**Kick-off: 5 t rail guided electric transfer cart with a lifting load cradle**

Our buyer is an integrator who fits each cart to one customer's workshop track. Upright loads, set on and taken off from above by crane, travel between stations that work on them at different heights. Plan for 30 carts a year and a works cost of at most 40,000 euro each.

**Load**
- 5,000 kg, up to 1,000 mm wide across the track and 650 mm long. Its centre of mass may lie 300 mm off the middle across the track and 100 mm along it.
- Steady it on both sides up to 900 mm above its base, where it may lean with 5 kN.
- The stations need its base 640 to 740 mm above the rail head. Cover that difference, loaded, within 15 s. The load must stay up if the power fails or a line to the lift breaks.

**Track (given)**
- 20 m, level, 18 kg/m rail, head 40 mm, 1,200 mm between the heads; at most 32 kN per wheel.
- End stops carry buffers up to 90 mm in diameter, centred over each rail 275 mm above its head. The integrator will add any passive fittings you specify.
- 400 V three-phase, 16 A, by a drag chain. Its moving end bolts to a level face 130 mm above the rail head, 910 mm from the track's centreline, and pulls with up to 500 N.

**Cart**
- At least 18 m/min loaded.
- At most 2,750 mm long, 1,900 mm wide with the chain's attachment, and 2,050 mm above the rail head at full lift.
- At most 2,800 kg empty, for the hoist in the site's unloading bay.
- Fitters climb on at one end: first step at most 500 mm above the rail head.

**Surroundings**
- Indoors, dusty; control cabinet to IP54, electrics to EN 60204-1.
- People cross the track, so the cart must stop for them, and lowering must not trap a hand.
- Offcuts land on the rails and must not get under the wheels.

Processes and suppliers are open.

# The design

I give heights above the rail head. The wheel flanges reach 20 mm below it, and the drawings count z from there. X runs along the track and Y across it.

**Getting the load low enough**

The lowest station needs the load's base 640 above the rail. A scissor lift on a 550 deck, even if it closes to 200, starts at 750, so it loses. One cylinder in the middle would leave the guides to carry the moment of a load 300 off centre, 49 kN x 0.3 m = 14.7 kN m. I choose two cylinders, one in each side beam, with the cradle hung between them.

The cradle is a 50 mm floor with a wall on each side. It sits over a dip in the deck, 60 deep, which takes the rod heads and two stiffening bars. Without the dip the floor would start at 675. With it, the floor runs from 615 to 765 above the rail.

With an estimated 790 kg of cradle and the load 300 off centre, one cylinder carries (5,000 x 910 / 1,220 + 395) x 9.81 = 40 kN. A 63 bore has 3,117 mm², so that is 130 bar, or about 141 with seal friction and the flow divider's loss. The power pack works to 160. A 50 bore would need over 200. At 3.5 l/min the pair rises 9.4 mm/s, so the 100 between stations takes 11 s.

A flow divider keeps the cylinders together while they move. Behind it each has its own normally closed seat valve, so no oil creeps from one to the other at rest. Hose-burst valves sit in the cylinder ports. Spherical washers and 2.5 of side play under each rod head keep bending out of the rods.

**Keeping the cradle upright**

Four fixed posts guide eight track rollers, 824 apart in height. If someone lands 5 t on the floor's very edge, midway between the walls, each loaded roller takes 49 x 370 / 824 / 2 = 11 kN. It bears 17 at rest. The rollers run on screwed-in strips of 450 HB wear steel, so the posts can be plain S235 bar.

Each wall is two 10 mm skins, 55 over all and 740 long. A lean of 5 kN at 900 gives 4.5 kN m over 277,000 mm³, or 16 MPa. The floor matters more: when it sags, the walls lean inward, and the shoes have only 2.2 a side in their grooves. Two bars of 100 x 60 under the floor make it five times as stiff and hold the lean to about 0.6. The floor alone would lean 2.5 and jam.

**Beams that step over the wheels**

40 kN in the middle of a 1,570 wheelbase bends a beam with 15.7 kN m. A straight beam above the 340 wheel flanges would be only 162 deep under the dip, and its two 10 mm webs would see 179 MPa. I let the webs drop between the wheels to 395 deep, which brings that to 30 MPa. The cylinders then hang inside the beams. At the rear the same webs step down, so that the deck there is only 440 above the rail and the fitters can climb on.

Such a profile costs hardly more than a straight one on a laser. At 30 carts a year and 40,000 euro, I build frame and cradle from S235 plate, laser cut except for the 50 mm floor, which is plasma cut, and folded where that saves a weld, with sawn bar and channel. Accurate holes are drilled and threads tapped after welding. Only wheels and bearing housings, 120 and 240 a year, repay casting patterns: 42CrMo4 at about 350 HB, and nodular iron.

The worst wheel carries 5,000 x 885 / 1,570 x 920 / 1,240 + 625 = 2,716 kg, or 27 kN; the heavier cabinet end adds perhaps 1. It turns on two 22211 spherical roller bearings. Their housings bolt to a folded seat by two feet, each on a shim that squares the axle.

**One motor for two wheels**

The loaded cart weighs 7,500 kg. Taking 2% for running resistance and 0.1 m/s² for starting, it needs 2.2 kN at the rim. The drag chain adds up to 0.5, which makes 2.7 kN, or 408 N m. A 1.5 kW motor gives 10.1 N m x 64 x 0.94 = 608 N m rated, and twice that at peak. 1,420 rpm / 64 on 300 wheels is 21 m/min.

Two geared motors would avoid the cross shaft, but they need a second motor, reducer and brake. The cost aim settles it: one motor and a 50 mm C45 shaft. Reckoned on the 44.5 left under a keyway, peak torque gives 70 MPa. Crowned gear couplings take the frame's errors. The reducer carries one end of the shaft and a flanged bearing the other, and both supports are slotted so that the whole drive goes in from below.

**People, offcuts and the ends of the track**

A laser scanner at each end looks 700 ahead. It needs 64 for the guard's nose, 230 to stop, 100 tolerance and 150 for a foot: 544. The inverter slows the cart into a braking resistor before the brake closes.

The cart runs fast only while two sensors both see a steel strip on the track, so a missed strip or a broken lead slows it. Plunger switches then meet strikers on the end stops, and stop it from a creep of 2 m/min. The buffer holes in my end plates stay open, since the buffers belong to the track.

A blade in front of each wheel ends 10 above the rail. Slots let it be reset as the treads wear. It yields at about 2.6 kN, before the plate that carries it and the bar welded to the frame.

Under the cradle, safety edges and contact frames stop the lowering. It also waits 100 above its rest for a second command.

**Wiring and hoses**

The chain's cable enters at the rear and reaches a lockable main switch in the cabinet. Two conduits leave the cabinet, one for 400 V and one for 24 V, each to its own box under the deck. From there the rearward cables pass through grommets in the cross beams. A hanging loop of conduit on each wall follows the lift. Long adapters bring the cylinder ports out through the inner webs, where a spanner reaches the four hoses. 0 V is earthed and every 24 V coil is switched on its positive side, so an earth fault blows a fuse and starts nothing.

**Assembly and service**

The frame is welded, tapped and painted first. Cylinders go in from above; wheel units, drive and pump tray from below. The cradle is lowered on the rod heads, then the posts slide over its shoes and are shimmed plumb. Cabinet, doors, scanners, limit switches and cables follow. Four rings on the side beams, of 2 t each, lift the empty cart. Oil is filled through a hatch in the deck, and the shoes are greased through notches in the walls.

**Check against the brief**

- Payload 5 t: met on the figures above; rated-load run to be tested.
- Load space: met, 1,100 between walls, 740 floor, walls over 1,000 high.
- Lean of 5 kN: met, 16 MPa in the wall, where S235 yields at 235.
- Station heights: met going up, 615 to 765, with 100 in 11 s. On the way down the wait for the second command comes on top, and only 4 of the 15 s are left for it. Whether a longer wait may count apart has to be asked of the buyer.
- Load stays up: seat and hose-burst valves provided; to be tested.
- Speed: met, 21 m/min.
- Wheel load: met, about 28 kN.
- Rails, buffers and chain: met as given; the chain's arm sees about 130 of its 235 MPa at 500 N.
- Supply: met, 7 A for travel at its peak, 0.2 for the brake, 3.5 for the pump and at most 4 for the controls make 14.7 of the 16. The pump's 20 A start is too short to trip a 16 A breaker.
- Size: met, 2,466 long over the scanner guards, 1,710 wide over the arm, 1,834 high when raised.
- Mass: met by estimate, 2,500 kg; to be weighed.
- First step: met, 440 at the lowered rear deck.
- IP54, EN 60204-1, stopping for people and hand protection: to be tested.
- Offcuts: missed for those under 10 mm thick, which still pass; clearing thicker ones is to be tested. Before release each blade needs a sprung steel scraper that rides on the rail head. Its edge must push thin sheet and yet climb the rail joints, whichever way the cart runs, so the edge's shape and the spring's force still have to be worked out, and tested with thin offcuts and over the joints. The model doesn't have these scrapers yet.
- Cost: not costed. One drive, laser-cut plate and catalogue units serve it, but quotes and shop hours must be added up against the 40,000 euro before release.

Some weak spots stay open. The blades are no buffers, and something wedged fast in the track will bend them. A bent one no longer guards its wheel, so the service instructions must call for a check and a spare. An emergency stop or power cut drops the brake at full speed, and the wheels may skid. The brake's torque has to be matched to their grip, and the stop measured loaded and empty. The rod heads have no skirt, so protection there rests on the contact frames and the second command. Unless tests show that these spare a hand, a folding skirt must be added.

design.py (build123d, millimetres) builds the pieces and their assembly, and ends with product, the parts list, where each made piece names the folder of its shop programs. Its other words: bodies: what moves as one, the first standing still; joins: how the copies of a body hold; joints: a tree, each at 0 in the pose drawn; stops: copies that meet at the end of a range; couples: gears, screws, belts and cables; rolls: how it runs on the floor; cables: drawn only; order: each copy with the way it comes from, and how far; show: about six seconds of the product at work; along: threaded on before the wire is fixed; carries: the load of its use; yearly: how many are made in a year; spec: the ratings, loads, sizes and flows of such a product; drives: what moves each axis; tools: tool points with their payload. Part 1 of 5:

FILE: design.py
"""Rail guided 5 t transfer cart with a hydraulically lifted load cradle. X runs along the rails, the cabinet end is +X."""

import math

from build123d import *


# Chassis. The wheel flanges touch z = 0; the rail head lies 20 higher.
LENGTH, WIDTH = 2200, 1500
DECK_Z, LOW_DECK_Z, DECK_T = 570, 460, 8
DECK_LIP, DECK_CORNER = 10, 15
PLATE_T = 10
STEP_X = -640
DIP_X, DIP_Z, DIP_ANGLE, DIP_R = 200, 510, 50, 10
BEAM_Y, BEAM_W, WEB_OFF = 620, 260, 85  # box beams over rails of 1200 inner gauge
FLANGE_Z, FLANGE_RISE_X, FLANGE_ANGLE, FLANGE_R = 97, 580, 12, 12
AXLE_X, AXLE_Z = 785, 170
SEAT_OFF, SEAT_T, SEAT_R, LEG_Z = 90, 10, 12, 35
SHIM_T = 1  # nominal pack under each housing's foot and each post bolt, chosen to square the axles and plumb the posts
WHEEL_SLOT, SLOT_START, SLOT_END = 112, 560, 945
WINDOW_W, WINDOW_H = 76, 50
RIB_X, RIB_W = 795, 38
GUSSET_Z, GUSSET_L = 172, 148
SWEEPER_X, SWEEPER_H, TONGUE_W, TONGUE_Z = 995, 45, 140, 115
END_Z, ARCH_Y, ARCH_TOP_Y, ARCH_Z = 225, 480, 350, 320
BUFFER_Z, BUFFER_HOLE = 295, 24  # left open: the buffers stand on the track's end stops
DIAPHRAGM_X, DIP_DIAPHRAGM_X = 470, 70
CROSS_X, CROSS_H, CROSS_W = (578, 250), 140, 60  # channel cross beams
WAY_Z, WAY_D, WAY_PITCH = 444, 18, 34  # cable holes through the cross beams
BEAMS_PASSED = (4, 4, 3, 4, 4, 4, 4, 2, 2, 1, 1, 1, 1, 1, 3, 3, 4, 3)  # by the cable of each hole, from the front
HATCH_W, HATCH_L, HATCH_T, HATCH_LAP, HATCH_END = 130, 800, 4, 10, 45  # over the power pack, behind the cradle
DRAIN_D = 20  # under each cylinder
DECK_RIB_Y, DECK_RIB_H = 306, 100
RING_X, RING_Z, RING_ROD, RING_W, RING_BEND, RING_SIDE = 584, 418, 14, 68, 20, 28
SADDLE_W, SADDLE_H, SADDLE_OUT = 25, 52, 25
STOP_X, STOP_Z = 1003, (416, 358)
DISH_W, DISH_D, DISH_DEPTH, DISH_SCREWS = 110, 84, 28, 80
NAME_Y, NAME_Z, NAME_W, NAME_H, NAME_T = 610, 486, 170, 115, 1
INLET_Y, INLET_Z, INLET_D, INLET_SCREWS = 420, 290, 56, 60  # supply inlet, below the rear scanner's plane
INLET_BOX_W, INLET_BOX_H, INLET_BOX_SCREWS, BOND_Z = 120, 70, 104, 333  # the box behind it, with the frame's earth screw inside
ARM_Y, ARM_Z, ARM_W, ARM_SHELF = (545, 960), (150, 445), 100, 100  # tows the supply's drag chain outside the far rail
ARM_BOLTS = [(y, z) for y in (570, 670) for z in (370, 420)]
CHAIN_SCREWS = 44  # moving end of the drag chain
DECK_ALARM, CABINET_ALARM, ALARM_SCREWS, ALARM_HOLE = (-900, 420), (880, 835), 104, 16  # on the low deck and on the cabinet's far side

END_X = LENGTH / 2 - PLATE_T
UNDER_Z, LOW_UNDER_Z = DECK_Z - DECK_T, LOW_DECK_Z - DECK_T
SEAT_Z = AXLE_Z + SEAT_OFF + SHIM_T
SEAT_TOP = SEAT_Z + SEAT_T
LEG_X = AXLE_X - SEAT_OFF - SHIM_T - SEAT_T
FLANGE_TOP = FLANGE_Z + PLATE_T
WEB_Y = BEAM_Y + WEB_OFF + PLATE_T / 2
BAY_Y = BEAM_Y - WEB_OFF - PLATE_T / 2

# Wheel units
TREAD_D, WHEEL_FLANGE_D, WHEEL_W, WHEEL_FLANGE_T = 300, 340, 100, 22
RIM_D, HUB_D, WHEEL_WEB, WHEEL_BORE = 254, 120, 30, 70
PRESS, BEARING_PRESS = 0.09, 0.02  # on the diameters of the wheel seat and the journals
COLLAR_D, COLLAR_W, LAND_D, SHAFT_END = 80, 5, 65, 108  # wheel shaft
BEARING_D, BEARING_OD, BEARING_W, BEARING_AT = 55, 100, 25, 20  # spherical roller bearing 22211
CLIP_GROOVE, CLIP_SLOT, CLIP_T = 52, 2.15, 2  # DIN 471 55 x 2
SEAL_OD, SEAL_W, STUB_SEAL_OD, STUB_SEAL_W = 90, 10, 72, 8  # DIN 3760 seals
HOUSING_D, HOUSING_W, FOOT_L, FOOT_T, FOOT_BOLT, SPOT_D = 165, 60, 130, 25, 105, 40
FOOT_STOCK, SPOT_DEPTH, COVER_THREAD, COVER_HOLE, NIPPLE_THREAD = 3, 2, 18, 23, 10
SHIM_L, SHIM_W, SHIM_HOLE, FOOT_HOLE = 200, 56, 20.5, 22
FOOT_BOLT_L, SQUARE_WASHER_W, SQUARE_WASHER_T, LEG_WASHER_T = 65, 50, 5, 3
COVER_D, COVER_T, COVER_PCD, COVER_RECESS = 160, 10, 134, 88
WHEEL_KEY, DRIVE_KEY, REDUCER_KEY = (20, 12, 80, 7.5, 4.9), (14, 9, 56, 5.5, 3.8), (14, 9, 140, 5.5, 3.8)  # DIN 6885: b, h, l, shaft and hub depth
HOUSING_AT = WHEEL_SLOT / 2
SPOT_OFF = SEAT_OFF - FOOT_T + SPOT_DEPTH
JOURNAL_AT = HOUSING_AT + BEARING_AT
BOLT_OFF = HOUSING_AT + HOUSING_W / 2

# Sweeper blades: one behind each sweeper clears the rail head ahead of the wheel. They are set on a gauge, and reset as the treads wear
RAIL_GAP, BLADE_TIP_W, BLADE_W, BLADE_TOP, BLADE_R = 10, 60, 80, 200, 3
BLADE_STUDS, BLADE_SLOT, BLADE_UP, BLADE_DOWN = [(0, 135), (0, 175)], 10, 10, 5  # the slots let a blade go that far up and down
BLADE_STUD_D, BLADE_STUD_IN, BLADE_STUD_L, BLADE_WASHER_T = 8, 8, 25, 2  # DIN 938 studs and ISO 7093 washers
RAIL_HEAD_Z = AXLE_Z - TREAD_D / 2
BLADE_Z = RAIL_HEAD_Z + RAIL_GAP

# Travel drive: 1420 rpm / 64 on 300 mm wheels gives 21 m/min
DRIVE_D, COUPLING_Y, COUPLING_L, COUPLING_HUB, COUPLING_D, COUPLING_T, COUPLING_PCD = 50, 408, 70, 85, 135, 12, 112
SHAFT_GAP, COUPLING_KEY_AT, SET_SCREW_AT = 2, 40, 60
HUB_R, SLEEVE_L, COUPLING_TEETH = 35.5, 50, 24  # each hub rocks by 1.5 degrees in its sleeve, so a coupling takes 1.5 of offset
BRACKET_Y, BRACKET_T, BRACKET_SLOT = 300, 12, 64
# The reducer carries the far end of the drive shaft, and a flanged bearing on a hanger the near end: it bears 0.3 kN, and the couplings sag by under 0.1
HANGER_W, HANGER_SLOT, HANGER_HOLE, HANGER_WASHER_T = 160, 66, 18, 3  # the bearing shifts by 3 each way on its M14 bolts, to line up the near coupling
# Flanged bearing unit UCF210
UCF_A = 143  # side of the flange
UCF_W = 112  # hub diameter at the flange
UCF_E = 111  # bolt spacing
UCF_HOLE = 16  # bolt hole
UCF_G = 18  # flange thickness
UCF_HUB = 40  # height of the housing
UCF_I = 22  # height of the bearing's middle
UCF_BORE = 50  # shaft diameter
UCF_SEAT = 90  # ball seat of the insert
UCF_B = 51.6  # inner ring's length
UCF_SHORT = 19  # inner ring from the middle to its short end
UCF_BO = 24  # insert's outer ring width
UCF_RIM = 62.5  # inner ring's outside
UCF_GRUB, UCF_GRUB_ANGLES = 10, (-60, 60)  # two grub screws
UCF_END = 9  # grub screws from the long end
REDUCER_R, REDUCER_W, REDUCER_WALL, REDUCER_TILT = 100, 150, 22, 6
STAGES = [(152, 38, 26, 36), (104, 26, 66, 28), (88, 22, 98, 24)]  # pitch diameters of wheel and pinion, start and width of the teeth
HOLLOW_D, COUNTER_D = 70, 20
REDUCER_BOLTS = [(x, y) for x in (-58, 58, 170) for y in (-58, 58)]
MOTOR_FLANGE, MOTOR_D, FIN_D, MOTOR_L, COWL_D, COWL_AT, COWL_L = 200, 152, 174, 270, 178, 255, 195  # IEC 90L B5
LEVER_AT, LEVER_ANGLE = 315, -45
CENTRES = [sum((wheel + pinion) / 2 for wheel, pinion, _, _ in STAGES[:k]) for k in (1, 2, 3)]
RATIO = math.prod(wheel / pinion for wheel, pinion, _, _ in STAGES)

# Cradle and its guides
LIFT, WEIGHING_LIFT = 150, 10  # stroke, and the least height at which the cart travels
CRADLE_X, WALL_Y, WALL_T, SKIN_T = 370, 605, 55, 10
CRADLE_Z, FLOOR_T = 585, 50
KEEL_X, KEEL_W, KEEL_H, KEEL_L, KEEL_BEVEL = 90, 100, 60, 1000, 45  # two bars under the floor, in the trough: 5 t leans the walls in by 0.6 at the upper shoes
EDGE_SET, EDGE_W, EDGE_H, EDGE_END = 20, 12, 10, 80  # safety edges under the floor's rim, up to the rod heads
CONTACT_SET, CONTACT_H = 2, 4  # flat contact frames under the rims of the rod heads and keels; the cradle sinks 1 more once one is touched
EDGE_DROP = (0, -300)  # their lead hangs through the trough here
HEAD_Z, HEAD_H, EAR_W, EAR_H, HEAD_TAPER = 1568, 118, 45, 18, 10
BAR_T, BAR_SET, WALL_RIB_X = 20, 20, 110  # bars inside the walls
SHOE_Z, NOTCH_D = (677, 1501), 26
EYE_Z, EYE_HOLE = 1103, 20
LUG_W, LUG_OUT, LUG_T, LUG_BOLT = 180, 80, 15, (55, 635)
ROD_HEAD_W, ROD_HEAD_IN, ROD_HEAD_OUT, ROD_HEAD_T = 150, 50, 60, 20
SWIVEL_H, SWIVEL_R, ROD_NECK, NECK_HOLE = 11.5, 27, 20, 25  # the head rocks and slides on DIN 6319 washers on the rod's shoulder
KEEPER_D, KEEPER_T, KEEPER_PLAY, KEEPER_POCKET, KEEPER_DEPTH = 30, 2.5, 0.5, 38, 11  # a washer on the rod's end keeps the head on
POST_X, POST_W, POST_TOP = 380, 180, 1666
GROOVE_W, GROOVE_DEPTH = 39, 27  # 2.2 a side round the shoes, for the walls' lean and a lag between the cylinders
TRACK_W, TRACK_T, TRACK_SCREWS = 34, 6, (25, 540, 840)  # wear strip in the groove, screwed where no roller runs
TRACK_THREAD, TRACK_HOLE = 13, 18
BASE_L, BASE_W, BASE_T, PAD_RIM = 245, 200, 20, 4
BASE_BOLTS = [(x, y) for x in (40, 128, 215) for y in (-72, 72)]
STAY_X, STAY_T, STAY_H, STAY_FOOT, STAY_TOP = (78, 168), 15, 193, 65, 26
SHOE_W, SHOE_L, SHOE_H, SHOE_BACK, SHOE_SLOT, SHOE_SCREWS, SHOE_R = 34.6, 48, 80, 14, 19.4, 56, 3
ROLLER_D, ROLLER_W, ROLLER_PIN, ROLLER_PIN_L = 35, 19, 15, 34  # yoke track roller NUTR 15: 5 t at the floor's edge puts 11 kN on one, which bears 17 at rest
FLOOR_TOP = CRADLE_Z + FLOOR_T
WALL_MID = WALL_Y - WALL_T / 2
CORE_W = WALL_T - 2 * SKIN_T
PAD_TOP = DECK_Z + BASE_T
POST_Z = PAD_TOP + SHIM_T + BASE_T
PIN_HOLE = ROLLER_PIN - 0.02  # the groove's flanks keep the pin in as well
ROLLER_X = POST_X + GROOVE_DEPTH - TRACK_T - ROLLER_D / 2  # each post is set to its rollers within the play of its bolts
SHOE_X = CRADLE_X - BAR_SET

# Hydraulics: two cylinders of 63 bore lift cradle and load, 57 kN. Behind the flow divider the pump meets the more loaded one: with 5% of seal friction and 5 bar
# across the divider, 5 t asks 101 bar in the middle, 160 at 435 off it, and 175 against a wall. The cradle sinks by its weight.
# The oil goes pump > raise valve (open to the tank when off) > divider > a lower valve for each cylinder (a check valve when off), so at rest none passes between the cylinders
WORKING_BAR, RELIEF_BAR, PUMP_FLOW = 160, 180, 3.5  # l/min; on the relief valve the pump takes 1.3 kW
CYLINDER_Y, CYLINDER_FLANGE, CYLINDER_FLANGE_T, CYLINDER_PCD = 610, 180, 17, 145
SEAT_RING_D, SEAT_RING_T, SPIGOT_HOLE = 195, 15, 100
BARREL_D, BORE_D, ROD_D, PISTON_L, GLAND_L, BARREL_L = 76, 63, 35, 50, 80, 310
PORT_Z, PORT_OUT, PORT_D, HOSE_HOLE = (-72, -288), 46, 16.7, 60  # G3/8 ports
ADAPTER_L = 60  # brings each port out through the inner web
TRAY_X, TRAY_W, TRAY_T, TRAY_LIP, TRAY_L, TRAY_LIP_L, TRAY_R = -450, 280, 4, 40, 1050, 940, 5
TRAY_BOLTS = [(x, y) for x in (-90, 90) for y in (-508, 508)]
PACK_BOLTS = [(x, y) for x in (-105, 105) for y in (-70, -10)]
PACK_Z, PACK_PORT_X = 115, 70
PACK_PORTS = [(y, z) for y in (-65, -15) for z in (262, 222)]
PACK_THREADS = [((PACK_PORT_X, z - PACK_Z, -y), (PACK_PORT_X - 12, z - PACK_Z, -y)) for y, z in PACK_PORTS]
SOLENOID_D, SOLENOID_X, SOLENOID_Y = 42, 35, 130
SOLENOID_GLANDS = [(side * SOLENOID_X, SOLENOID_Y + 38, z) for side, z in ((-1, -25), (-1, 125), (-1, -55), (-1, 100), (1, 100))]  # the valves' cable, and the ends of two links
PACK_GLANDS = [(0, 148, 245), *SOLENOID_GLANDS, (35, 205, 65), (35, 205, 15)]  # motor, the solenoids, a pressure transmitter for each cylinder
FILLER_Y, FILLER_H = 310, 325  # the cap stands just under the hatch
CYLINDER_Z = DIP_Z + SEAT_RING_T
GAUGE_AT, GAUGE_D = (0, 240), 18  # lift height sensor

# Cabinet
CABINET_X, CABINET_DEPTH, CABINET_W, CABINET_H, SHEET_T = 758, 304, 946, 551, 2
FRAME_T, GASKET_T, OPENING_RIM, MULLION_W = 4, 6, 25, 40  # the doors squeeze the foam by 2
MULLION_RIB_Y, MULLION_RIB_W, MULLION_RIB_T = -10, 20, 5  # takes the pull of the lock
DOOR_X, DOOR_DEPTH, DOOR_GAP, DOOR_Z, DOOR_H = 1093, 23, 3, 576, 540
TAB_W, TAB_T, TAB_L, TAB_X = 8, 5, 200, (1076.7, 1085)  # in the gap between the doors: the right one's tab holds the left one's
ROOF_X, ROOF_DEPTH, ROOF_W, EAVE_H, ROOF_H, RIDGE_W = 912, 430, 1000, 28, 88, 36
EYE_Y, SPACER_D, SPACER_THREAD, SPACER_HOLE = 435, 25, 20, 27
LOUVRE_X, LOUVRE_Z, LOUVRE_W, LOUVRE_CUT = 910, 1001, 148.5, 124
STUD_X, STUD_Z = 1012, (1007, 697)
HINGE_X, HINGE_Z, HINGE_H, HINGE_T, HINGE_LEAF, HINGE_SCREWS = 1069, (1042, 650), 40, 6, 24, (13, 11)
HINGE_PAD_W, HINGE_PAD_T = 12, 8  # as tall as a door, to spread a push against the hinges' stop
DOOR_STUD_Y, DOOR_STUD_Z = 425, 760  # earth studs
UPRIGHT_W, UPRIGHT_T, UPRIGHT_H, UPRIGHT_BOLT, UPRIGHT_HOLE = 80, 12, 548, (430, 1070), (6, 12, 1095)
FLOOR_BOLTS = [(x, y) for x in (800, 1020) for y in (-380, 380)]
METER_Y, METER_Z, METER_W, METER_H, METER_D, METER_STUD = (-288, -163), 980, 70, 60, 48, (27, 22)
LOCK_Y, LOCK_Z, LOCK_W, LOCK_H = 48, 850, 30, 90
BUTTON_Y, BUTTON_Z, BUTTON_PITCH, BUTTON_HOLE = 118, 1037, (82, 66), 22.3
LEGEND_W, LEGEND_H, LEGEND_DROP = 22, 12, 25
ISOLATOR_AT, ISOLATOR_SCREWS, ISOLATOR_HOLE, ISOLATOR_W, ISOLATOR_DEPTH = (900, 690), 48, 12, 58, 48  # main switch in the far side
AERIAL_AT, AERIAL_D, AERIAL_THREAD, AERIAL_OUT, AERIAL_L = (810, 1010), 12, 14, 86, 173  # half a wave of 868 MHz, a quarter wave off the far side
CONDUIT_D, THIN_CONDUIT_D = 34, 16
CABINET_ELBOWS, ELBOW_RISE = [(947, 630), (860, 630)], (67, 28)
PANEL_Y, PANEL_Z, PANEL_W, PANEL_H, PANEL_T, BOSS_D, BOSS_L = 230, 835, 380, 430, 4, 16, 15  # mounting plates and all on them
PANEL_SCREWS = [(x, y) for x in (-175, 175) for y in (-200, 200)]
RAIL_L, RAIL_AT, RAIL_SCREWS = 250, [(55, 120), (55, -110)], 200  # EN 60715 rails 35 x 7.5
INVERTER_AT, INVERTER_SCREWS = (-130, 40), [(x, y) for x in (-32, 32) for y in (-103, 103)]
RESISTOR_AT, RESISTOR_SCREWS = (55, 192), [(x, 0) for x in (-76, 76)]  # braking resistor, above all other devices
RESISTOR_L, RESISTOR_BODY, RESISTOR_W, RESISTOR_H, RESISTOR_FOOT = 165, 140, 40, 20, 3
BOARD_AT, BOARD_W, BOARD_H, BOARD_T, BOARD_LIFT = (-130, 40), 80, 100, 1.6, 10
BOARD_HOLES = [(x, y) for x in (-35, 35) for y in (-45, 45)]
BOARD_ROW, SUPPLY_PINS, INPUT_PINS, LOAD_PINS = 43, -14, 16, (-22, 0, 22)  # middles of its terminal blocks
FRONT_X = CABINET_X + CABINET_DEPTH
CABINET_TOP = DECK_Z + CABINET_H
DOOR_W = CABINET_W / 2 - DOOR_GAP
DOOR_MID = DOOR_Z + DOOR_H / 2
PANEL_X = CABINET_X + SHEET_T + BOSS_L
BUTTONS = [(BUTTON_Y + column * BUTTON_PITCH[0], BUTTON_Z - row * BUTTON_PITCH[1]) for row in range(3) for column in range(4)]

# Wiring on and under the deck
BOX_X, BOX_L, BOX_H, BOX_ENTRY = 770, 180, 150, -58  # the signal box and the power box
BOX_Y, BOX_W, BOX_BOLT_X, BOX_RIM = (-145, 145), (270, 200), (-78, -26), 14
SOCKET_L, PLUG_L, BOX_GLAND_L, POWER_GLANDS = 10, 36, 28, (-WAY_PITCH, WAY_PITCH)  # M12 plugs to IEC 61076-2-101; M25 glands
THIN_ENTRY, THIN_RISE = (480, 150), 18
WALL_CLIP, POST_CLIP, DECK_CLIP, CLIP_ARM = (190, 977), (470, 922), (305, 720), 14.5
POST_CLIP_THREAD, POST_CLIP_HOLE = 12, 16
SWITCH_SCREWS, SWITCH_Z = [(y, z) for y in (-50, 50) for z in (-25, 25)], 178
SWITCH_W, SWITCH_ENTRY = 76, (45, 30)  # the cable comes in on the inboard side, under the seat plate

# Track sensors, 10 over steel strips whose tops lie 40 above the rail head; they are sure of 17.8. The cart runs faster than 2 m/min only while the first two both see
# the strip along the open track, so a missed strip or a broken lead slows it. That strip ends 1300 short of the front striker and 2200 short of the rear one:
# the plungers lead the sensors by 689 and 1544, the cart slows in 410, and 200 are left for the brake if it hasn't. The third sensor counts the stations, and sets the encoder's zero
TRACK_SENSORS, SENSOR_D, SENSOR_L, SENSOR_Z = [(445, 330), (410, 390), (375, 450)], 30, 70, 70
SENSOR_PLATE_T, SENSOR_RIM = 6, 32

# Scanner guards
GUARD_W, GUARD_H, GUARD_T, GUARD_Z, GUARD_HOLE = 310, 220, 3, (431, 339), 46  # rear guard
SHELF_OUT, SHELF_LIP, SHELF_Z = 130, 27, (92, -57)
GUARD_SCREWS = [(x, y) for x in (-142, 142) for y in (-100, 100)]
SCANNER_OUT, SCANNER_SCREWS = 66, 60
# Each stop field is a rectangle from the scanner's axis. It needs 544 ahead: the guard's nose 64, the stop from 21 m/min 230, the scanner's tolerance 100, a foot's length under its plane 150
FIELD_AHEAD, FIELD_SIDE = 700, 150  # and that much beside the near edge of the deck and the tip of the tow arm
FIELD_Y = (-WIDTH / 2 - FIELD_SIDE, ARM_Y[1] + FIELD_SIDE)
GLAND_Z = [z - 10 for z in GUARD_Z]  # M16 x 1.5 for the scanners' cables

# Thread: across flats, bolt head height, nut height
HEXAGON = {3: (5.5, 2, 2.4), 5: (8, 3.5, 4.7), 6: (10, 4, 5.2), 8: (13, 5.3, 6.8), 10: (16, 6.4, 8.4), 12: (18, 7.5, 10.8), 14: (21, 8.8, 12.8), 16: (24, 10, 14.8), 20: (30, 12.5, 18)}
LOCK_NUT = {8: (12.2, 10.4, 9.2), 10: (15, 12.8, 11.4)}  # ISO 7040: both diameters of the collar, and the height
SUNK_HEAD = {5: (11.2, 3), 6: (13.44, 4)}  # ISO 10642: head and key
PAN_HEAD = {3: (5.6, 2.4), 4: (8, 3.1), 5: (9.5, 3.7), 6: (12, 4.6)}

SIDES = (-1, 1)
CORNERS = [(sx, sy) for sx in (1, -1) for sy in SIDES]
UP, DOWN = (Align.CENTER, Align.CENTER, Align.MIN), (Align.CENTER, Align.CENTER, Align.MAX)
FROM_LEFT, FROM_BOTTOM = (Align.MIN, Align.CENTER), (Align.CENTER, Align.MIN)


def tan(degrees):
    return math.tan(math.radians(degrees))


def polar(radius, degrees):
    return radius * math.cos(math.radians(degrees)), radius * math.sin(math.radians(degrees))


def square(pitch):
    return [(x * pitch / 2, y * pitch / 2) for x in SIDES for y in SIDES]


def moved(points, x, y):
    return [(x + a, y + b) for a, b in points]


def outline(points):
    """A closed outline; a third number rounds that corner."""
    with BuildSketch(mode=Mode.PRIVATE) as sketch:
        with BuildLine():
            Polyline(*[p[:2] for p in points], close=True)
        make_face()
        for x, y, radius in (p for p in points if len(p) > 2):
            fillet(sketch.vertices().sort_by_distance((x, y, 0))[0], radius)
    face = sketch.face()
    return face if face.normal_at().Z > 0 else -face


def folded(points, thickness, radius):
    """The section of a sheet bent along a middle line, with that inside radius."""
    ways = [(Vector(b) - Vector(a)).normalized() for a, b in zip(points, points[1:])]
    left, right = [], []
    for point, before, after in zip(points, [ways[0], *ways], [*ways, ways[-1]]):
        turn = before.cross(after).Z
        out = Vector(0, 0, 1).cross(before + after) * (thickness / 2 / (1 + before.dot(after)))
        for side, way in ((left, 1), (right, -1)):
            corner = Vector(point) + out * way
            side.append((corner.X, corner.Y) + ((radius + thickness * (turn * way < 0),) if abs(turn) > 1e-6 else ()))
    return outline(left + right[::-1])


def holes(points, diameter):
    """Round holes in the open sketch."""
    add([Pos(*p) * Face(Wire.make_circle(diameter / 2)) for p in points], mode=Mode.SUBTRACT)


def turned(points, mode=Mode.ADD):
    """Revolves an outline of (radius, z) about Z into the open part."""
    revolve(Plane.XZ * outline(points), Axis.Z, mode=mode)


def rod(diameter, start, end, mode=Mode.ADD):
    """A cylinder from one point to another, in the open part."""
    way = Vector(end) - Vector(start)
    add(Solid.make_cylinder(diameter / 2, way.length, Plane(start, z_dir=way)), mode=mode)


def block(low, high, mode=Mode.ADD):
    """A box between two corners, in the open part."""
    add(Solid.make_box(*(Vector(high) - Vector(low)), Plane(low)), mode=mode)


def hexagon(flats, bottom, top):
    """A hexagon with turned corners, in the open part."""
    corner = flats / 2 / math.cos(math.pi / 6) + 0.1
    ease = min((corner - flats * 0.48) * tan(30), (top - bottom) / 4)
    prism = Solid.extrude(Face(Wire.make_polygon([(*polar(corner - 0.1, 60 * k), bottom) for k in range(6)])), (0, 0, top - bottom))
    crown = outline([(0, bottom), (flats * 0.48, bottom), (corner, bottom + ease), (corner, top - ease), (flats * 0.48, top), (0, top)])
    add(prism & Solid.revolve(Plane.XZ * crown, 360, Axis.Z))


# Hole patterns that two pieces share
NAME_SCREWS = [(x * (NAME_W / 2 - 7), y * (NAME_H / 2 - 7)) for x in SIDES for y in SIDES]
CYLINDER_BOLTS = [polar(CYLINDER_PCD / 2, 60 * k) for k in range(6)]
COVER_BOLTS = [polar(COVER_PCD / 2, 45 + 60 * k) for k in range(6)]
COUPLING_BOLTS = [polar(COUPLING_PCD / 2, 45 + 90 * k) for k in range(4)]
BRACKET_BOLTS = [(AXLE_X + p.X, AXLE_Z + p.Y) for p in (Vector(b).rotate(Axis.Z, REDUCER_TILT) for b in REDUCER_BOLTS)]
STOPS = [(STOP_X, STOP_Z[0]), (-STOP_X, STOP_Z[1])]
SWEEPER_BOLTS = [(d * (TONGUE_W / 2 - 18), SEAT_Z - SWEEPER_H / 2 - 2) for d in SIDES]
DISH_TAPS = [p for stop in STOPS for p in moved(square(DISH_SCREWS), *stop)]
ALARM_HOLES = [(d * ALARM_SCREWS / 2, 0) for d in SIDES]
FLANGE_TAPS = [(sx * (TRAY_X + x), y - BEAM_Y) for x, y in TRAY_BOLTS for sx in SIDES if y > 0]
SENSOR_BOLTS = [(x, BEAM_Y + y) for x, y in FLANGE_TAPS if x > 0]
HATCH_BOLTS = [(x * HATCH_W / 3, y * (HATCH_L + HATCH_END) / 2) for x in SIDES for y in SIDES]
COLUMNS = [(k - 3) * WAY_PITCH for k in range(7)]
WAYS = [(BOX_Y[0] + y, WAY_Z + row * WAY_PITCH) for row, columns in enumerate((COLUMNS, COLUMNS, COLUMNS[-2:])) for y in columns] + [(BOX_Y[1] + y, WAY_Z) for y in POWER_GLANDS]
BEAM_HOLES = sorted({(side * y, z - UNDER_Z + CROSS_H / 2) for y, z in WAYS for side in SIDES})  # a beam goes in either way round
BOX_ENTRIES = [(BOX_X + BOX_ENTRY, y) for y in BOX_Y]
BOX_SCREWS = [[(x, d * (width / 2 - BOX_RIM)) for x in BOX_BOLT_X for d in SIDES] for width in BOX_W]
BOX_HOLES = [p for screws, y in zip(BOX_SCREWS, BOX_Y) for p in moved(screws, BOX_X, y)]
ANCHOR = (ARM_Y[1] - ARM_W / 2, ARM_Z[1] - ARM_W / 2)
THIN_ENTRIES = [(THIN_ENTRY[0], side * THIN_ENTRY[1]) for side in SIDES]
DECK_CLIP_TAPS = [(DECK_CLIP[0], side * DECK_CLIP[1]) for side in SIDES]
RAIL_TAPS = [(x + d * RAIL_SCREWS / 2, y) for x, y in RAIL_AT for d in SIDES]
SHOE_TAPS = [(0, z + d * SHOE_SCREWS / 2) for z in SHOE_Z for d in SIDES]
LUG_BOLTS = [(d * LUG_BOLT[0], LUG_BOLT[1]) for d in SIDES]
SPACER_H = ROOF_H - 2 * SHEET_T


# ---------------------------------------------------------------- frame

def flange_line():
    """Middle line of a beam's bottom flange, which rises to the wheel seats."""
    x = LEG_X - polar(PLATE_T / 2, FLANGE_ANGLE)[1]
    z = FLANGE_Z + PLATE_T / 2
    rise = (x - FLANGE_RISE_X) * tan(FLANGE_ANGLE)
    return [(-x, z + rise), (-FLANGE_RISE_X, z), (FLANGE_RISE_X, z), (x, z + rise)]


def make_bottom_flange():
    with BuildPart() as flange:
        extrude(Plane.XZ * folded(flange_line(), PLATE_T, FLANGE_R), BEAM_W / 2, both=True)
        with BuildSketch():
            with Locations(*[(sx * (SLOT_START + 100), 0) for sx in SIDES]):
                RectangleRounded(200, WHEEL_SLOT, 8)
            with Locations(*FLANGE_TAPS):  # M10 in the inner lip, for the pump tray and the sensor plate
                Circle(5)
            Circle(DRAIN_D / 2)
        extrude(amount=AXLE_Z, mode=Mode.SUBTRACT)
    return flange.part


def web_outline():
    knee = FLANGE_RISE_X - PLATE_T / 2 * tan(FLANGE_ANGLE / 2)
    toe = FLANGE_TOP + (LEG_X - knee) * tan(FLANGE_ANGLE)
    floor = DIP_Z - DECK_T
    dip_foot = DIP_X - (UNDER_Z - DIP_Z) / tan(DIP_ANGLE) + DECK_T * tan(DIP_ANGLE / 2)
    dip_top = dip_foot + (UNDER_Z - floor) / tan(DIP_ANGLE)
    half = [(knee, FLANGE_TOP, FLANGE_R), (LEG_X, toe), (LEG_X, SEAT_TOP, SEAT_R + SEAT_T)]
    for d, z in ((-1, 0), (-1, WINDOW_H), (1, WINDOW_H), (1, 0)):  # window for the housing's nut
        half.append((AXLE_X + FOOT_BOLT + d * WINDOW_W / 2, SEAT_TOP + z) + ((6,) if z else ()))
    half.append((END_X, SEAT_TOP))
    top = [(END_X, UNDER_Z), (dip_top, UNDER_Z), (dip_foot, floor, DIP_R + DECK_T), (-dip_foot, floor, DIP_R + DECK_T), (-dip_top, UNDER_Z),
           (STEP_X + PLATE_T, UNDER_Z), (STEP_X + PLATE_T, LOW_UNDER_Z), (-END_X, LOW_UNDER_Z)]
    return outline(half + top + [(-p[0], *p[1:]) for p in half[::-1]])


def make_outer_web():
    with BuildPart() as web:
        with BuildSketch():
            add(web_outline())
            holes(STOPS, DISH_D + 1)
            holes(DISH_TAPS, 5)
        extrude(amount=PLATE_T / 2, both=True)
    return web.part


def make_inner_web():
    with BuildPart() as web:
        with BuildSketch():
            add(web_outline())
            holes(STOPS, HOSE_HOLE)
            holes([(0, CYLINDER_Z + z) for z in PORT_Z], HOSE_HOLE)
        extrude(amount=PLATE_T / 2, both=True)
    return web.part


def diaphragm(top):
    with BuildPart() as plate:
        with BuildSketch() as sketch:
            Rectangle(2 * WEB_OFF - PLATE_T, top - FLANGE_TOP, align=FROM_BOTTOM)
            chamfer(sketch.vertices(), 15)
            holes([(0, (top - FLANGE_TOP) / 2)], HOSE_HOLE)
        extrude(amount=DECK_T / 2, both=True)
    return plate.part


def make_diaphragm():
    return diaphragm(UNDER_Z)


def make_dip_diaphragm():
    return diaphragm(DIP_Z - DECK_T)


def make_seat_plate():
    """An angle with a slot for the wheel: the housings bolt up to its top and back to its two legs."""
    half, foot = SEAT_T / 2, LEG_Z - SEAT_Z
    with BuildPart() as seat:
        extrude(Plane.XZ * folded([(END_X - LEG_X, half), (half, half), (half, foot)], SEAT_T, SEAT_R), BEAM_W / 2, both=True)
        with BuildSketch():
            RectangleRounded(2 * (SLOT_END - LEG_X), WHEEL_SLOT, 10)
            with Locations(*[(AXLE_X + FOOT_BOLT - LEG_X, d * BOLT_OFF) for d in SIDES]):
                Circle(FOOT_HOLE / 2)
        extrude(amount=foot, both=True, mode=Mode.SUBTRACT)
        for d in SIDES:
            rod(FOOT_HOLE, *[(x, d * BOLT_OFF, AXLE_Z - FOOT_BOLT - SEAT_Z) for x in (0, SEAT_T)], Mode.SUBTRACT)
        fillet(seat.edges().filter_by(Axis.X).group_by(Axis.Z)[0], 5)
    return seat.part


def flat_bar(width, height, thickness):
    with BuildPart() as bar:
        with BuildSketch():
            Rectangle(width, height, align=FROM_BOTTOM)
        extrude(amount=thickness / 2, both=True)
    return bar.part


def make_front_rib():
    return flat_bar(RIB_W, UNDER_Z - SEAT_TOP, PLATE_T)


def make_rear_rib():
    return flat_bar(RIB_W, LOW_UNDER_Z - SEAT_TOP, PLATE_T)


def make_step_plate():
    return flat_bar(WIDTH, UNDER_Z - LOW_DECK_Z, PLATE_T)


def make_deck_rib():
    return flat_bar(END_X - CROSS_X[0], DECK_RIB_H, DECK_T)


def make_leg_gusset():
    with BuildPart() as gusset:
        extrude(outline([(0, 0), (GUSSET_L, 0), (GUSSET_L, 8), (GUSSET_L / 2, RIB_W), (0, RIB_W)]), PLATE_T / 2, both=True)
    return gusset.part


def make_sweeper_bar():
    half = BEAM_W / 2 - 2
    with BuildPart() as bar:
        with BuildSketch():
            add(outline([(-half, SEAT_Z), (-half, SEAT_Z - SWEEPER_H, 5), (half, SEAT_Z - SWEEPER_H, 5), (half, SEAT_Z)]))
            holes(SWEEPER_BOLTS, 11)
        extrude(amount=PLATE_T / 2, both=True)
    return bar.part


def make_sweeper():  # carries a limit switch on its face and the blade on its back
    half, top = TONGUE_W / 2, SEAT_Z - 6
    with BuildPart() as sweeper:
        with BuildSketch():
            add(outline([(-half, top, 3), (-half, TONGUE_Z, 15), (half, TONGUE_Z, 15), (half, top, 3)]))
            holes(SWEEPER_BOLTS, 10)
            holes(moved(SWITCH_SCREWS, 0, SWITCH_Z), 6)
            holes(BLADE_STUDS, BLADE_STUD_D)
        extrude(amount=PLATE_T / 2, both=True)
    return sweeper.part


def make_sweeper_blade():
    half = [(BLADE_TIP_W / 2, BLADE_Z, BLADE_R), (BLADE_W / 2, TONGUE_Z), (BLADE_W / 2, BLADE_TOP, BLADE_R)]
    with BuildPart() as blade:
        with BuildSketch():
            add(outline(half + [(-p[0], *p[1:]) for p in half[::-1]]))
            with Locations(*moved(BLADE_STUDS, 0, (BLADE_DOWN - BLADE_UP) / 2)):
                SlotCenterToCenter(BLADE_UP + BLADE_DOWN, BLADE_SLOT, rotation=90, mode=Mode.SUBTRACT)
        extrude(amount=PLATE_T / 2, both=True)
    return blade.part


def make_front_plate():
    half = [(ARCH_TOP_Y, ARCH_Z, 30), (ARCH_Y, END_Z, 20), (WIDTH / 2, END_Z, 20), (WIDTH / 2, UNDER_Z)]
    with BuildPart() as plate:
        with BuildSketch():
            add(outline(half + [(-p[0], *p[1:]) for p in half[::-1]]))
            holes([(side * BEAM_Y, BUFFER_Z) for side in SIDES], BUFFER_HOLE)
            holes([(0, GLAND_Z[0])], 16)
            holes(moved(GUARD_SCREWS, 0, GUARD_Z[0]), 6)
            holes(moved(NAME_SCREWS, NAME_Y, NAME_Z), 3)
        extrude(amount=PLATE_T / 2, both=True)
    return plate.part


def make_rear_plate():
    with BuildPart() as plate:
        with BuildSketch():
            add(outline([(-WIDTH / 2, END_Z, 20), (WIDTH / 2, END_Z, 20), (WIDTH / 2, LOW_UNDER_Z), (-WIDTH / 2, LOW_UNDER_Z)]))
            holes([(side * BEAM_Y, BUFFER_Z) for side in SIDES], BUFFER_HOLE)
            holes([(0, GLAND_Z[1])], 16)
            holes(ARM_BOLTS, 10)
            holes([(INLET_Y, BOND_Z)], 5)
            holes(moved(square(INLET_BOX_SCREWS), INLET_Y, INLET_Z), 5.5)
            holes(moved(GUARD_SCREWS, 0, GUARD_Z[1]), 6)
            holes([(INLET_Y, INLET_Z)], INLET_D + 1)
            holes(moved(square(INLET_SCREWS), INLET_Y, INLET_Z), 5)
        extrude(amount=PLATE_T / 2, both=True)
    return plate.part


def make_tow_arm():
    half, (inner, outer), (low, high) = PLATE_T / 2, ARM_Y, ARM_Z
    with BuildPart() as arm:
        extrude(Plane.XZ.offset(-outer) * folded([(-half, high), (-half, low + half), (-ARM_SHELF, low + half)], PLATE_T, FLANGE_R), outer - inner, dir=(0, -1, 0))
        with BuildSketch(Plane.YZ):
            add(outline([(0, 0), (outer - ARM_W, 0), (outer - ARM_W, high - ARM_W, 40), (0, high - ARM_W)]))
            with Locations(*ARM_BOLTS):
                Circle(5.5)
            with Locations(ANCHOR):  # M10 for the eye that takes the cable's pull
                Circle(5)
        extrude(amount=-ARM_SHELF, mode=Mode.SUBTRACT)
        fillet([arm.edges().filter_by(Axis.X).sort_by_distance((-half, y, z))[0] for y, z in ((inner, high), (outer, high), (inner, high - ARM_W))], 8)
        for x, y in moved(square(CHAIN_SCREWS), 15 + CHAIN_SCREWS / 2 - ARM_SHELF, ANCHOR[0]):
            rod(6.6, (x, y, low), (x, y, low + PLATE_T), Mode.SUBTRACT)
    return arm.part


def make_cross_beam():
    with BuildPart() as beam:
        with BuildSketch(Plane.YZ):
            Rectangle(CROSS_H, CROSS_W, align=FROM_BOTTOM)
            with Locations((0, DECK_T)):
                Rectangle(CROSS_H - 2 * DECK_T, CROSS_W, align=FROM_BOTTOM, mode=Mode.SUBTRACT)
        extrude(amount=BAY_Y, both=True)
        with Locations(*BEAM_HOLES):
            Cylinder(WAY_D / 2, DECK_T, align=UP, mode=Mode.SUBTRACT)
    return beam.part


def make_drive_bracket():
    foot = AXLE_Z - 90
    slot = BRACKET_SLOT / 2
    with BuildPart() as bracket:
        with BuildSketch():
            add(outline([(CROSS_X[0], UNDER_Z), (CROSS_X[0], UNDER_Z - CROSS_H), (AXLE_X - 90, foot, 20), (AXLE_X + 205, foot, 20), (END_X, ARCH_Z), (END_X, UNDER_Z)]))
            with Locations((AXLE_X, foot)):
                SlotCenterToCenter(2 * (AXLE_Z - foot), 2 * slot, rotation=90, mode=Mode.SUBTRACT)
            holes(BRACKET_BOLTS, 13.5)
            with Locations((AXLE_X + 125, SEAT_TOP)):  # for a spanner and a cable
                RectangleRounded(170, 200, 20, align=FROM_BOTTOM, mode=Mode.SUBTRACT)
        extrude(amount=BRACKET_T / 2, both=True)
    return bracket.part


def make_bearing_hanger():  # a deck rib with a leg, slotted so that the drive shaft comes in from below
    half = HANGER_W / 2
    foot, rib = AXLE_Z - half, UNDER_Z - DECK_RIB_H
    with BuildPart() as hanger:
        with BuildSketch():
            add(outline([(CROSS_X[0], UNDER_Z), (CROSS_X[0], UNDER_Z - CROSS_H), (AXLE_X - half, foot, 12), (AXLE_X + half, foot, 12), (AXLE_X + half, rib, 40), (END_X, rib), (END_X, UNDER_Z)]))
            with Locations((AXLE_X, foot)):
                SlotCenterToCenter(HANGER_W, HANGER_SLOT, rotation=90, mode=Mode.SUBTRACT)
            holes(moved(square(UCF_E), AXLE_X, AXLE_Z), HANGER_HOLE)
        extrude(amount=BRACKET_T / 2, both=True)
    return hanger.part


def make_front_deck():
    end = LENGTH / 2 + DECK_LIP
    with BuildPart() as deck:
        with BuildSketch():
            add(outline([(DIP_X, -WIDTH / 2), (end, -WIDTH / 2, DECK_CORNER), (end, WIDTH / 2, DECK_CORNER), (DIP_X, WIDTH / 2)]))
            holes(DECK_CLIP_TAPS, 5)
            holes(FLOOR_BOLTS, 8)
            holes(BOX_ENTRIES, 33)
            holes(BOX_HOLES, 9)
            holes(THIN_ENTRIES, 20)
        extrude(amount=DECK_T)
    return deck.part


def make_middle_deck():
    with BuildPart() as deck:
        with BuildSketch():
            Rectangle(-DIP_X - STEP_X, WIDTH, align=FROM_LEFT)
            with Locations((TRAY_X - STEP_X, 0)):  # the hatch and its M8 holes
                RectangleRounded(HATCH_W, HATCH_L, 20, mode=Mode.SUBTRACT)
            holes(moved(HATCH_BOLTS, TRAY_X - STEP_X, 0), 8)
        extrude(amount=DECK_T)
    return deck.part


def make_hatch_cover():
    with BuildPart() as cover:
        with BuildSketch():
            RectangleRounded(HATCH_W + 2 * HATCH_LAP, HATCH_L + 2 * HATCH_END, 10)
            holes(HATCH_BOLTS, 9)
        extrude(amount=HATCH_T)
    return cover.part


def make_low_deck():
    end = -LENGTH / 2 - DECK_LIP
    with BuildPart() as deck:
        with BuildSketch():
            add(outline([(STEP_X + PLATE_T, -WIDTH / 2), (STEP_X + PLATE_T, WIDTH / 2), (end, WIDTH / 2, DECK_CORNER), (end, -WIDTH / 2, DECK_CORNER)]))
            holes([DECK_ALARM], ALARM_HOLE)
            holes(moved(ALARM_HOLES, *DECK_ALARM), 6)
        extrude(amount=DECK_T)
    return deck.part


def make_trough():
    out, down = polar(DECK_T / 2, 90 - DIP_ANGLE)
    x, z, floor = DIP_X + out, UNDER_Z - down, DIP_Z - DECK_T / 2
    foot = x - (z - floor) / tan(DIP_ANGLE)
    with BuildPart() as trough:
        extrude(Plane.XZ * folded([(-x, z), (-foot, floor), (foot, floor), (x, z)], DECK_T, DIP_R), WIDTH / 2, both=True)
        with BuildSketch():
            with Locations(*[(0, side * CYLINDER_Y) for side in SIDES]):
                Circle(SPIGOT_HOLE / 2 + 3)
            with Locations(GAUGE_AT):
                Circle(GAUGE_D / 2 + 0.25)
            with Locations(EDGE_DROP):
                Circle(WAY_D / 2)
        extrude(amount=DIP_Z, mode=Mode.SUBTRACT)
    return trough.part


def make_cylinder_seat():
    with BuildPart() as ring:
        with BuildSketch():
            Circle(SEAT_RING_D / 2)
            holes([(0, 0)], SPIGOT_HOLE + 1)
            holes(CYLINDER_BOLTS, 12)
        extrude(amount=SEAT_RING_T)
    return ring.part


def base_plate(rim, hole):
    with BuildPart() as plate:
        with BuildSketch():
            with Locations((BASE_L / 2, 0)):
                RectangleRounded(BASE_L + 2 * rim, BASE_W + 2 * rim, 4)
            holes(BASE_BOLTS, hole)
        extrude(amount=BASE_T)
    return plate.part


def make_post_pad():
    return base_plate(PAD_RIM, 16)


def make_ring_saddle():
    slot = RING_ROD / 2 + 1
    with BuildPart() as saddle:
        with BuildSketch():
            add(outline([(-SADDLE_H / 2, 0), (SADDLE_H / 2, 0), (SADDLE_H / 2, 6), (slot + 6, SADDLE_OUT, 14), (-slot - 6, SADDLE_OUT, 14), (-SADDLE_H / 2, 6)]))
            SlotOverall(4 * slot, 2 * slot, rotation=90, mode=Mode.SUBTRACT)
        extrude(amount=SADDLE_W / 2, both=True)
    return saddle.part


def make_lifting_ring():
    half, drop = RING_W / 2, RING_BEND + RING_SIDE
    with BuildPart() as ring:
        with BuildLine() as path:
            FilletPolyline((0, 0), (half, 0), (half, -drop), radius=RING_BEND)
            RadiusArc((half, -drop), (0, -drop - half), half)
        with BuildSketch(Plane.YZ):
            Circle(RING_ROD / 2)
        sweep(path=path.wire())
        mirror(about=Plane.YZ)
    return ring.part


def make_name_plate():
    with BuildPart() as plate:
        with BuildSketch():
            RectangleRounded(NAME_W, NAME_H, 3)
            holes(NAME_SCREWS, 3.4)
        extrude(amount=NAME_T)
    return plate.part


# ---------------------------------------------------------------- wheel units

def wheel_section():
    """Cast steel crane wheel with one flange, on its -Z side."""
    side, web, tread, rim, hub, bore = WHEEL_W / 2, WHEEL_WEB / 2, TREAD_D / 2, RIM_D / 2, HUB_D / 2, WHEEL_BORE / 2
    cheek = WHEEL_FLANGE_T - side
    face = [(bore, side - 1), (bore + 1, side), (hub, side), (hub + 4, web, 10), (rim - 4, web, 10), (rim, side)]
    return face + [(tread - 3, side), (tread, side - 3), (tread, cheek, 5), (WHEEL_FLANGE_D / 2, cheek - 3, 6), (WHEEL_FLANGE_D / 2, -side, 4)] + [(p[0], -p[1], *p[2:]) for p in face[::-1]]


def make_wheel():
    with BuildPart() as wheel:
        turned(wheel_section())
        block((0, -WHEEL_KEY[0] / 2, -WHEEL_W), (WHEEL_BORE / 2 + WHEEL_KEY[4], WHEEL_KEY[0] / 2, WHEEL_W), Mode.SUBTRACT)
    return wheel.part

def keyway(key, diameter, z):
    """A DIN 6885 keyway on the +X side of the open shaft."""
    add(Plane((diameter / 2 - key[3], 0, z), x_dir=(0, 0, 1), z_dir=(1, 0, 0)) * parallel_key(key), mode=Mode.SUBTRACT)


def shaft_half(seat):
    """From the wheel seat or collar outward: seal land, bearing journal, circlip groove."""
    land, journal, clip = LAND_D / 2, (BEARING_D + BEARING_PRESS) / 2, JOURNAL_AT + BEARING_W
    return [(land, seat), (land, JOURNAL_AT - 1), (land - 0.5, JOURNAL_AT), (journal, JOURNAL_AT), (journal, clip), (CLIP_GROOVE / 2, clip), (CLIP_GROOVE / 2, clip + CLIP_SLOT),
            (journal, clip + CLIP_SLOT), (journal, SHAFT_END - 1), (journal - 1, SHAFT_END)]


STUB_END = BEAM_Y - COUPLING_Y - SHAFT_GAP
STUB_KEY_AT = COUPLING_Y + COUPLING_KEY_AT - BEAM_Y


def wheel_shaft(driven):
    side, seat = WHEEL_W / 2, (WHEEL_BORE + PRESS) / 2
    inner = [(r, -z) for r, z in shaft_half(side + COLLAR_W)]
    inner += [(DRIVE_D / 2, -SHAFT_END), (DRIVE_D / 2, 1 - STUB_END), (DRIVE_D / 2 - 1, -STUB_END), (0, -STUB_END)] if driven else [(0, -SHAFT_END)]
    with BuildPart() as shaft:
        turned(inner[::-1] + [(COLLAR_D / 2, -side - COLLAR_W), (COLLAR_D / 2, -side), (seat, -side), (seat, side - 2), (seat - 1, side)] + shaft_half(side) + [(0, SHAFT_END)])
        keyway(WHEEL_KEY, WHEEL_BORE, 0)
        if driven:
            keyway(DRIVE_KEY, DRIVE_D, STUB_KEY_AT)
    return shaft.part


def make_driven_shaft():
    return wheel_shaft(True)


def make_idle_shaft():
    return wheel_shaft(False)


def housing_outline(stock):
    """An angle bearing box: a boss with a foot on +Y and one on -X, which carry that much stock."""
    face, inner = SEAT_OFF + stock, SEAT_OFF - FOOT_T
    with BuildSketch(mode=Mode.PRIVATE) as sketch:
        add(outline([(-face, -FOOT_L, 4), (-inner, -FOOT_L, 6), (-inner, inner), (FOOT_L, inner, 6), (FOOT_L, face, 4), (-face, face, 2 * SEAT_R)]))
        add(outline([(-face, 0), (0, 0), (0, face), (-inner, inner)]))
        Circle(HOUSING_D / 2)
        root = math.sqrt((HOUSING_D / 2) ** 2 - inner ** 2)
        fillet([sketch.vertices().sort_by_distance(p)[0] for p in ((root, inner, 0), (-inner, -root, 0))], 6)
    return sketch.face()


NIPPLE_WAY = Vector(*polar(1, -45))


def make_bearing_housing():
    middle = HOUSING_W / 2
    with BuildPart() as housing:
        extrude(Pos(0, 0, middle) * housing_outline(FOOT_STOCK), middle, both=True, taper=1)
        block((-200, SEAT_OFF, 0), (200, 200, HOUSING_W), Mode.SUBTRACT)
        block((-200, -200, 0), (-SEAT_OFF, 200, HOUSING_W), Mode.SUBTRACT)
        turned([(0, 0), (SEAL_OD / 2 + 1, 0), (SEAL_OD / 2, 1), (SEAL_OD / 2, BEARING_AT), (BEARING_OD / 2, BEARING_AT), (BEARING_OD / 2, HOUSING_W - 1), (BEARING_OD / 2 + 1, HOUSING_W), (0, HOUSING_W)], Mode.SUBTRACT)
        for place in (lambda d: (FOOT_BOLT, d, middle), lambda d: (-d, -FOOT_BOLT, middle)):
            rod(FOOT_HOLE, place(SPOT_OFF), place(SEAT_OFF), Mode.SUBTRACT)
            rod(SPOT_D, place(SPOT_OFF - 10), place(SPOT_OFF), Mode.SUBTRACT)
        for x, y in COVER_BOLTS:
            rod(8, (x, y, HOUSING_W - COVER_THREAD), (x, y, HOUSING_W), Mode.SUBTRACT)
            rod(6.8, (x, y, HOUSING_W - COVER_HOLE), (x, y, HOUSING_W), Mode.SUBTRACT)
        mouth = NIPPLE_WAY * (HOUSING_D / 2) + (0, 0, middle)
        rod(7, (0, 0, middle), mouth, Mode.SUBTRACT)  # grease way, M8 x 1
        rod(8, mouth - NIPPLE_WAY * NIPPLE_THREAD, mouth + NIPPLE_WAY, Mode.SUBTRACT)
    return housing.part


def make_housing_shim():
    with BuildPart() as shim:
        with BuildSketch():
            with Locations((FOOT_L - FOOT_BOLT - SHIM_L / 2, 0)):
                RectangleRounded(SHIM_L, SHIM_W, 3)
            holes([(0, 0)], SHIM_HOLE)
        extrude(amount=SHIM_T)
    return shim.part


def make_square_washer():
    with BuildPart() as pad:
        with BuildSketch():
            RectangleRounded(SQUARE_WASHER_W, SQUARE_WASHER_W, 2)
            holes([(0, 0)], FOOT_HOLE)
        extrude(amount=SQUARE_WASHER_T)
    return pad.part


SPIGOT_L = HOUSING_W - BEARING_AT - BEARING_W - 0.2  # the cover seats on its flange, and leaves the outer ring that much play
SPIGOT_D = BEARING_OD - 0.08


def bearing_cover(centre):
    with BuildPart() as cover:
        turned(centre + [(COVER_RECESS / 2, 0), (COVER_RECESS / 2, -SPIGOT_L), (SPIGOT_D / 2 - 1, -SPIGOT_L), (SPIGOT_D / 2, 1 - SPIGOT_L), (SPIGOT_D / 2, 0), (COVER_D / 2, 0), (COVER_D / 2, COVER_T - 2), (COVER_D / 2 - 2, COVER_T)])
        with Locations(*COVER_BOLTS):
            Cylinder(4.5, COVER_T, align=UP, mode=Mode.SUBTRACT)
    return cover.part


def make_blind_cover():
    return bearing_cover([(0, COVER_T), (0, 0)])


def make_seal_cover():
    return bearing_cover([(STUB_SEAL_OD / 2 + 0.5, COVER_T), (STUB_SEAL_OD / 2, COVER_T - 0.5), (STUB_SEAL_OD / 2, 0)])


def make_bearing_outer_ring():
    with BuildPart() as ring:
        Cylinder(BEARING_OD / 2, BEARING_W)
        Sphere(44.5, mode=Mode.SUBTRACT)
    return ring.part


def make_bearing_inner_ring():
    with BuildPart() as ring:
        Sphere(44.45)
        Box(BEARING_OD, BEARING_OD, BEARING_W - 4, mode=Mode.INTERSECT)
        Cylinder(34, BEARING_W)
        Cylinder(BEARING_D / 2, BEARING_W, mode=Mode.SUBTRACT)
    return ring.part


def shaft_seal(bore, outside, width):
    r, out = bore / 2, outside / 2
    with BuildPart() as seal:
        turned([(r + 2, 0), (out, 0), (out, width), (out - 2.5, width), (out - 2.5, 2.5), (r + 3, 2.5), (r + 3, width - 1), (r + 2, width - 1), (r, 0.7 * width), (r + 1.5, 2.5)])
    return seal.part


def make_wheel_seal():
    return shaft_seal(LAND_D, SEAL_OD, SEAL_W)


def make_stub_seal():
    return shaft_seal(DRIVE_D, STUB_SEAL_OD, STUB_SEAL_W)


def make_circlip():
    with BuildPart() as ring:
        with BuildSketch():
            with Locations((0, 1)):
                Circle(CLIP_GROOVE / 2 + 4.4)
            with Locations((0, -CLIP_GROOVE / 2 - 2)):
                RectangleRounded(17, 10, 2)
            holes([(0, 0)], CLIP_GROOVE)
            holes([(d * 5.7, -CLIP_GROOVE / 2 - 4) for d in SIDES], 2.5)
            Rectangle(6.5, CLIP_GROOVE, align=(Align.CENTER, Align.MAX), mode=Mode.SUBTRACT)
        extrude(amount=CLIP_T)
    return ring.part


def parallel_key(key):
    with BuildPart() as part:
        with BuildSketch():
            SlotOverall(key[2], key[0])
        extrude(amount=key[1])
    return part.part


GREASE_NIPPLE_D = 8  # thread, major diameter
GREASE_NIPPLE_DEEP = 5.5  # length of the thread
GREASE_NIPPLE_AF = 9  # hexagon, across flats
GREASE_NIPPLE_BODY = 3  # height of the hexagon
GREASE_NIPPLE_ANGLE = 0  # the head's lean from the thread's axis
GREASE_NIPPLE_Z = 3  # height at which the head's axis leaves the thread's
GREASE_NIPPLE_OUT = 0  # along the head's axis to its foot
GREASE_NIPPLE_HEAD = 6.5  # diameter of the head's bead, which the coupler grips


def make_grease_nipple_nipple():
    lean = math.radians(GREASE_NIPPLE_ANGLE)
    along = (math.sin(lean), 0, math.cos(lean))
    with BuildPart() as nipple:
        Cylinder(GREASE_NIPPLE_D / 2, GREASE_NIPPLE_DEEP, align=(Align.CENTER, Align.CENTER, Align.MAX))
        chamfer(nipple.edges().group_by(Axis.Z)[0], 0.6)
        with BuildSketch():
            RegularPolygon(GREASE_NIPPLE_AF / 2, 6, major_radius=False, rotation=30)  # a flat faces +x
        extrude(amount=GREASE_NIPPLE_BODY)
        with BuildSketch(Plane(origin=(0, 0, GREASE_NIPPLE_Z), x_dir=(along[2], 0, -along[0]), z_dir=(0, -1, 0))):  # half the head
            f = GREASE_NIPPLE_OUT
            Polygon((0, 0), (3, 0), (3, f), (2.45, f + 1.4), (2.45, f + 2.8), (GREASE_NIPPLE_HEAD / 2, f + 3.8), (GREASE_NIPPLE_HEAD / 2, f + 4.9), (1.6, f + 7.5), (0, f + 7.5), align=None)
        revolve(axis=Axis((0, 0, GREASE_NIPPLE_Z), along))
        with Locations(Plane(origin=(0, 0, GREASE_NIPPLE_Z), x_dir=(along[2], 0, -along[0]), z_dir=along).offset(GREASE_NIPPLE_OUT + 7.5)):
            Cylinder(1, 1, mode=Mode.SUBTRACT)
            with Locations((0, 0, -0.9)):
                Sphere(0.9)  # the ball that closes it
        with Locations((0, 0, -GREASE_NIPPLE_DEEP)):
            Cylinder(1.25, GREASE_NIPPLE_DEEP + GREASE_NIPPLE_Z, align=(Align.CENTER, Align.CENTER, Align.MIN), mode=Mode.SUBTRACT)
    return nipple.part
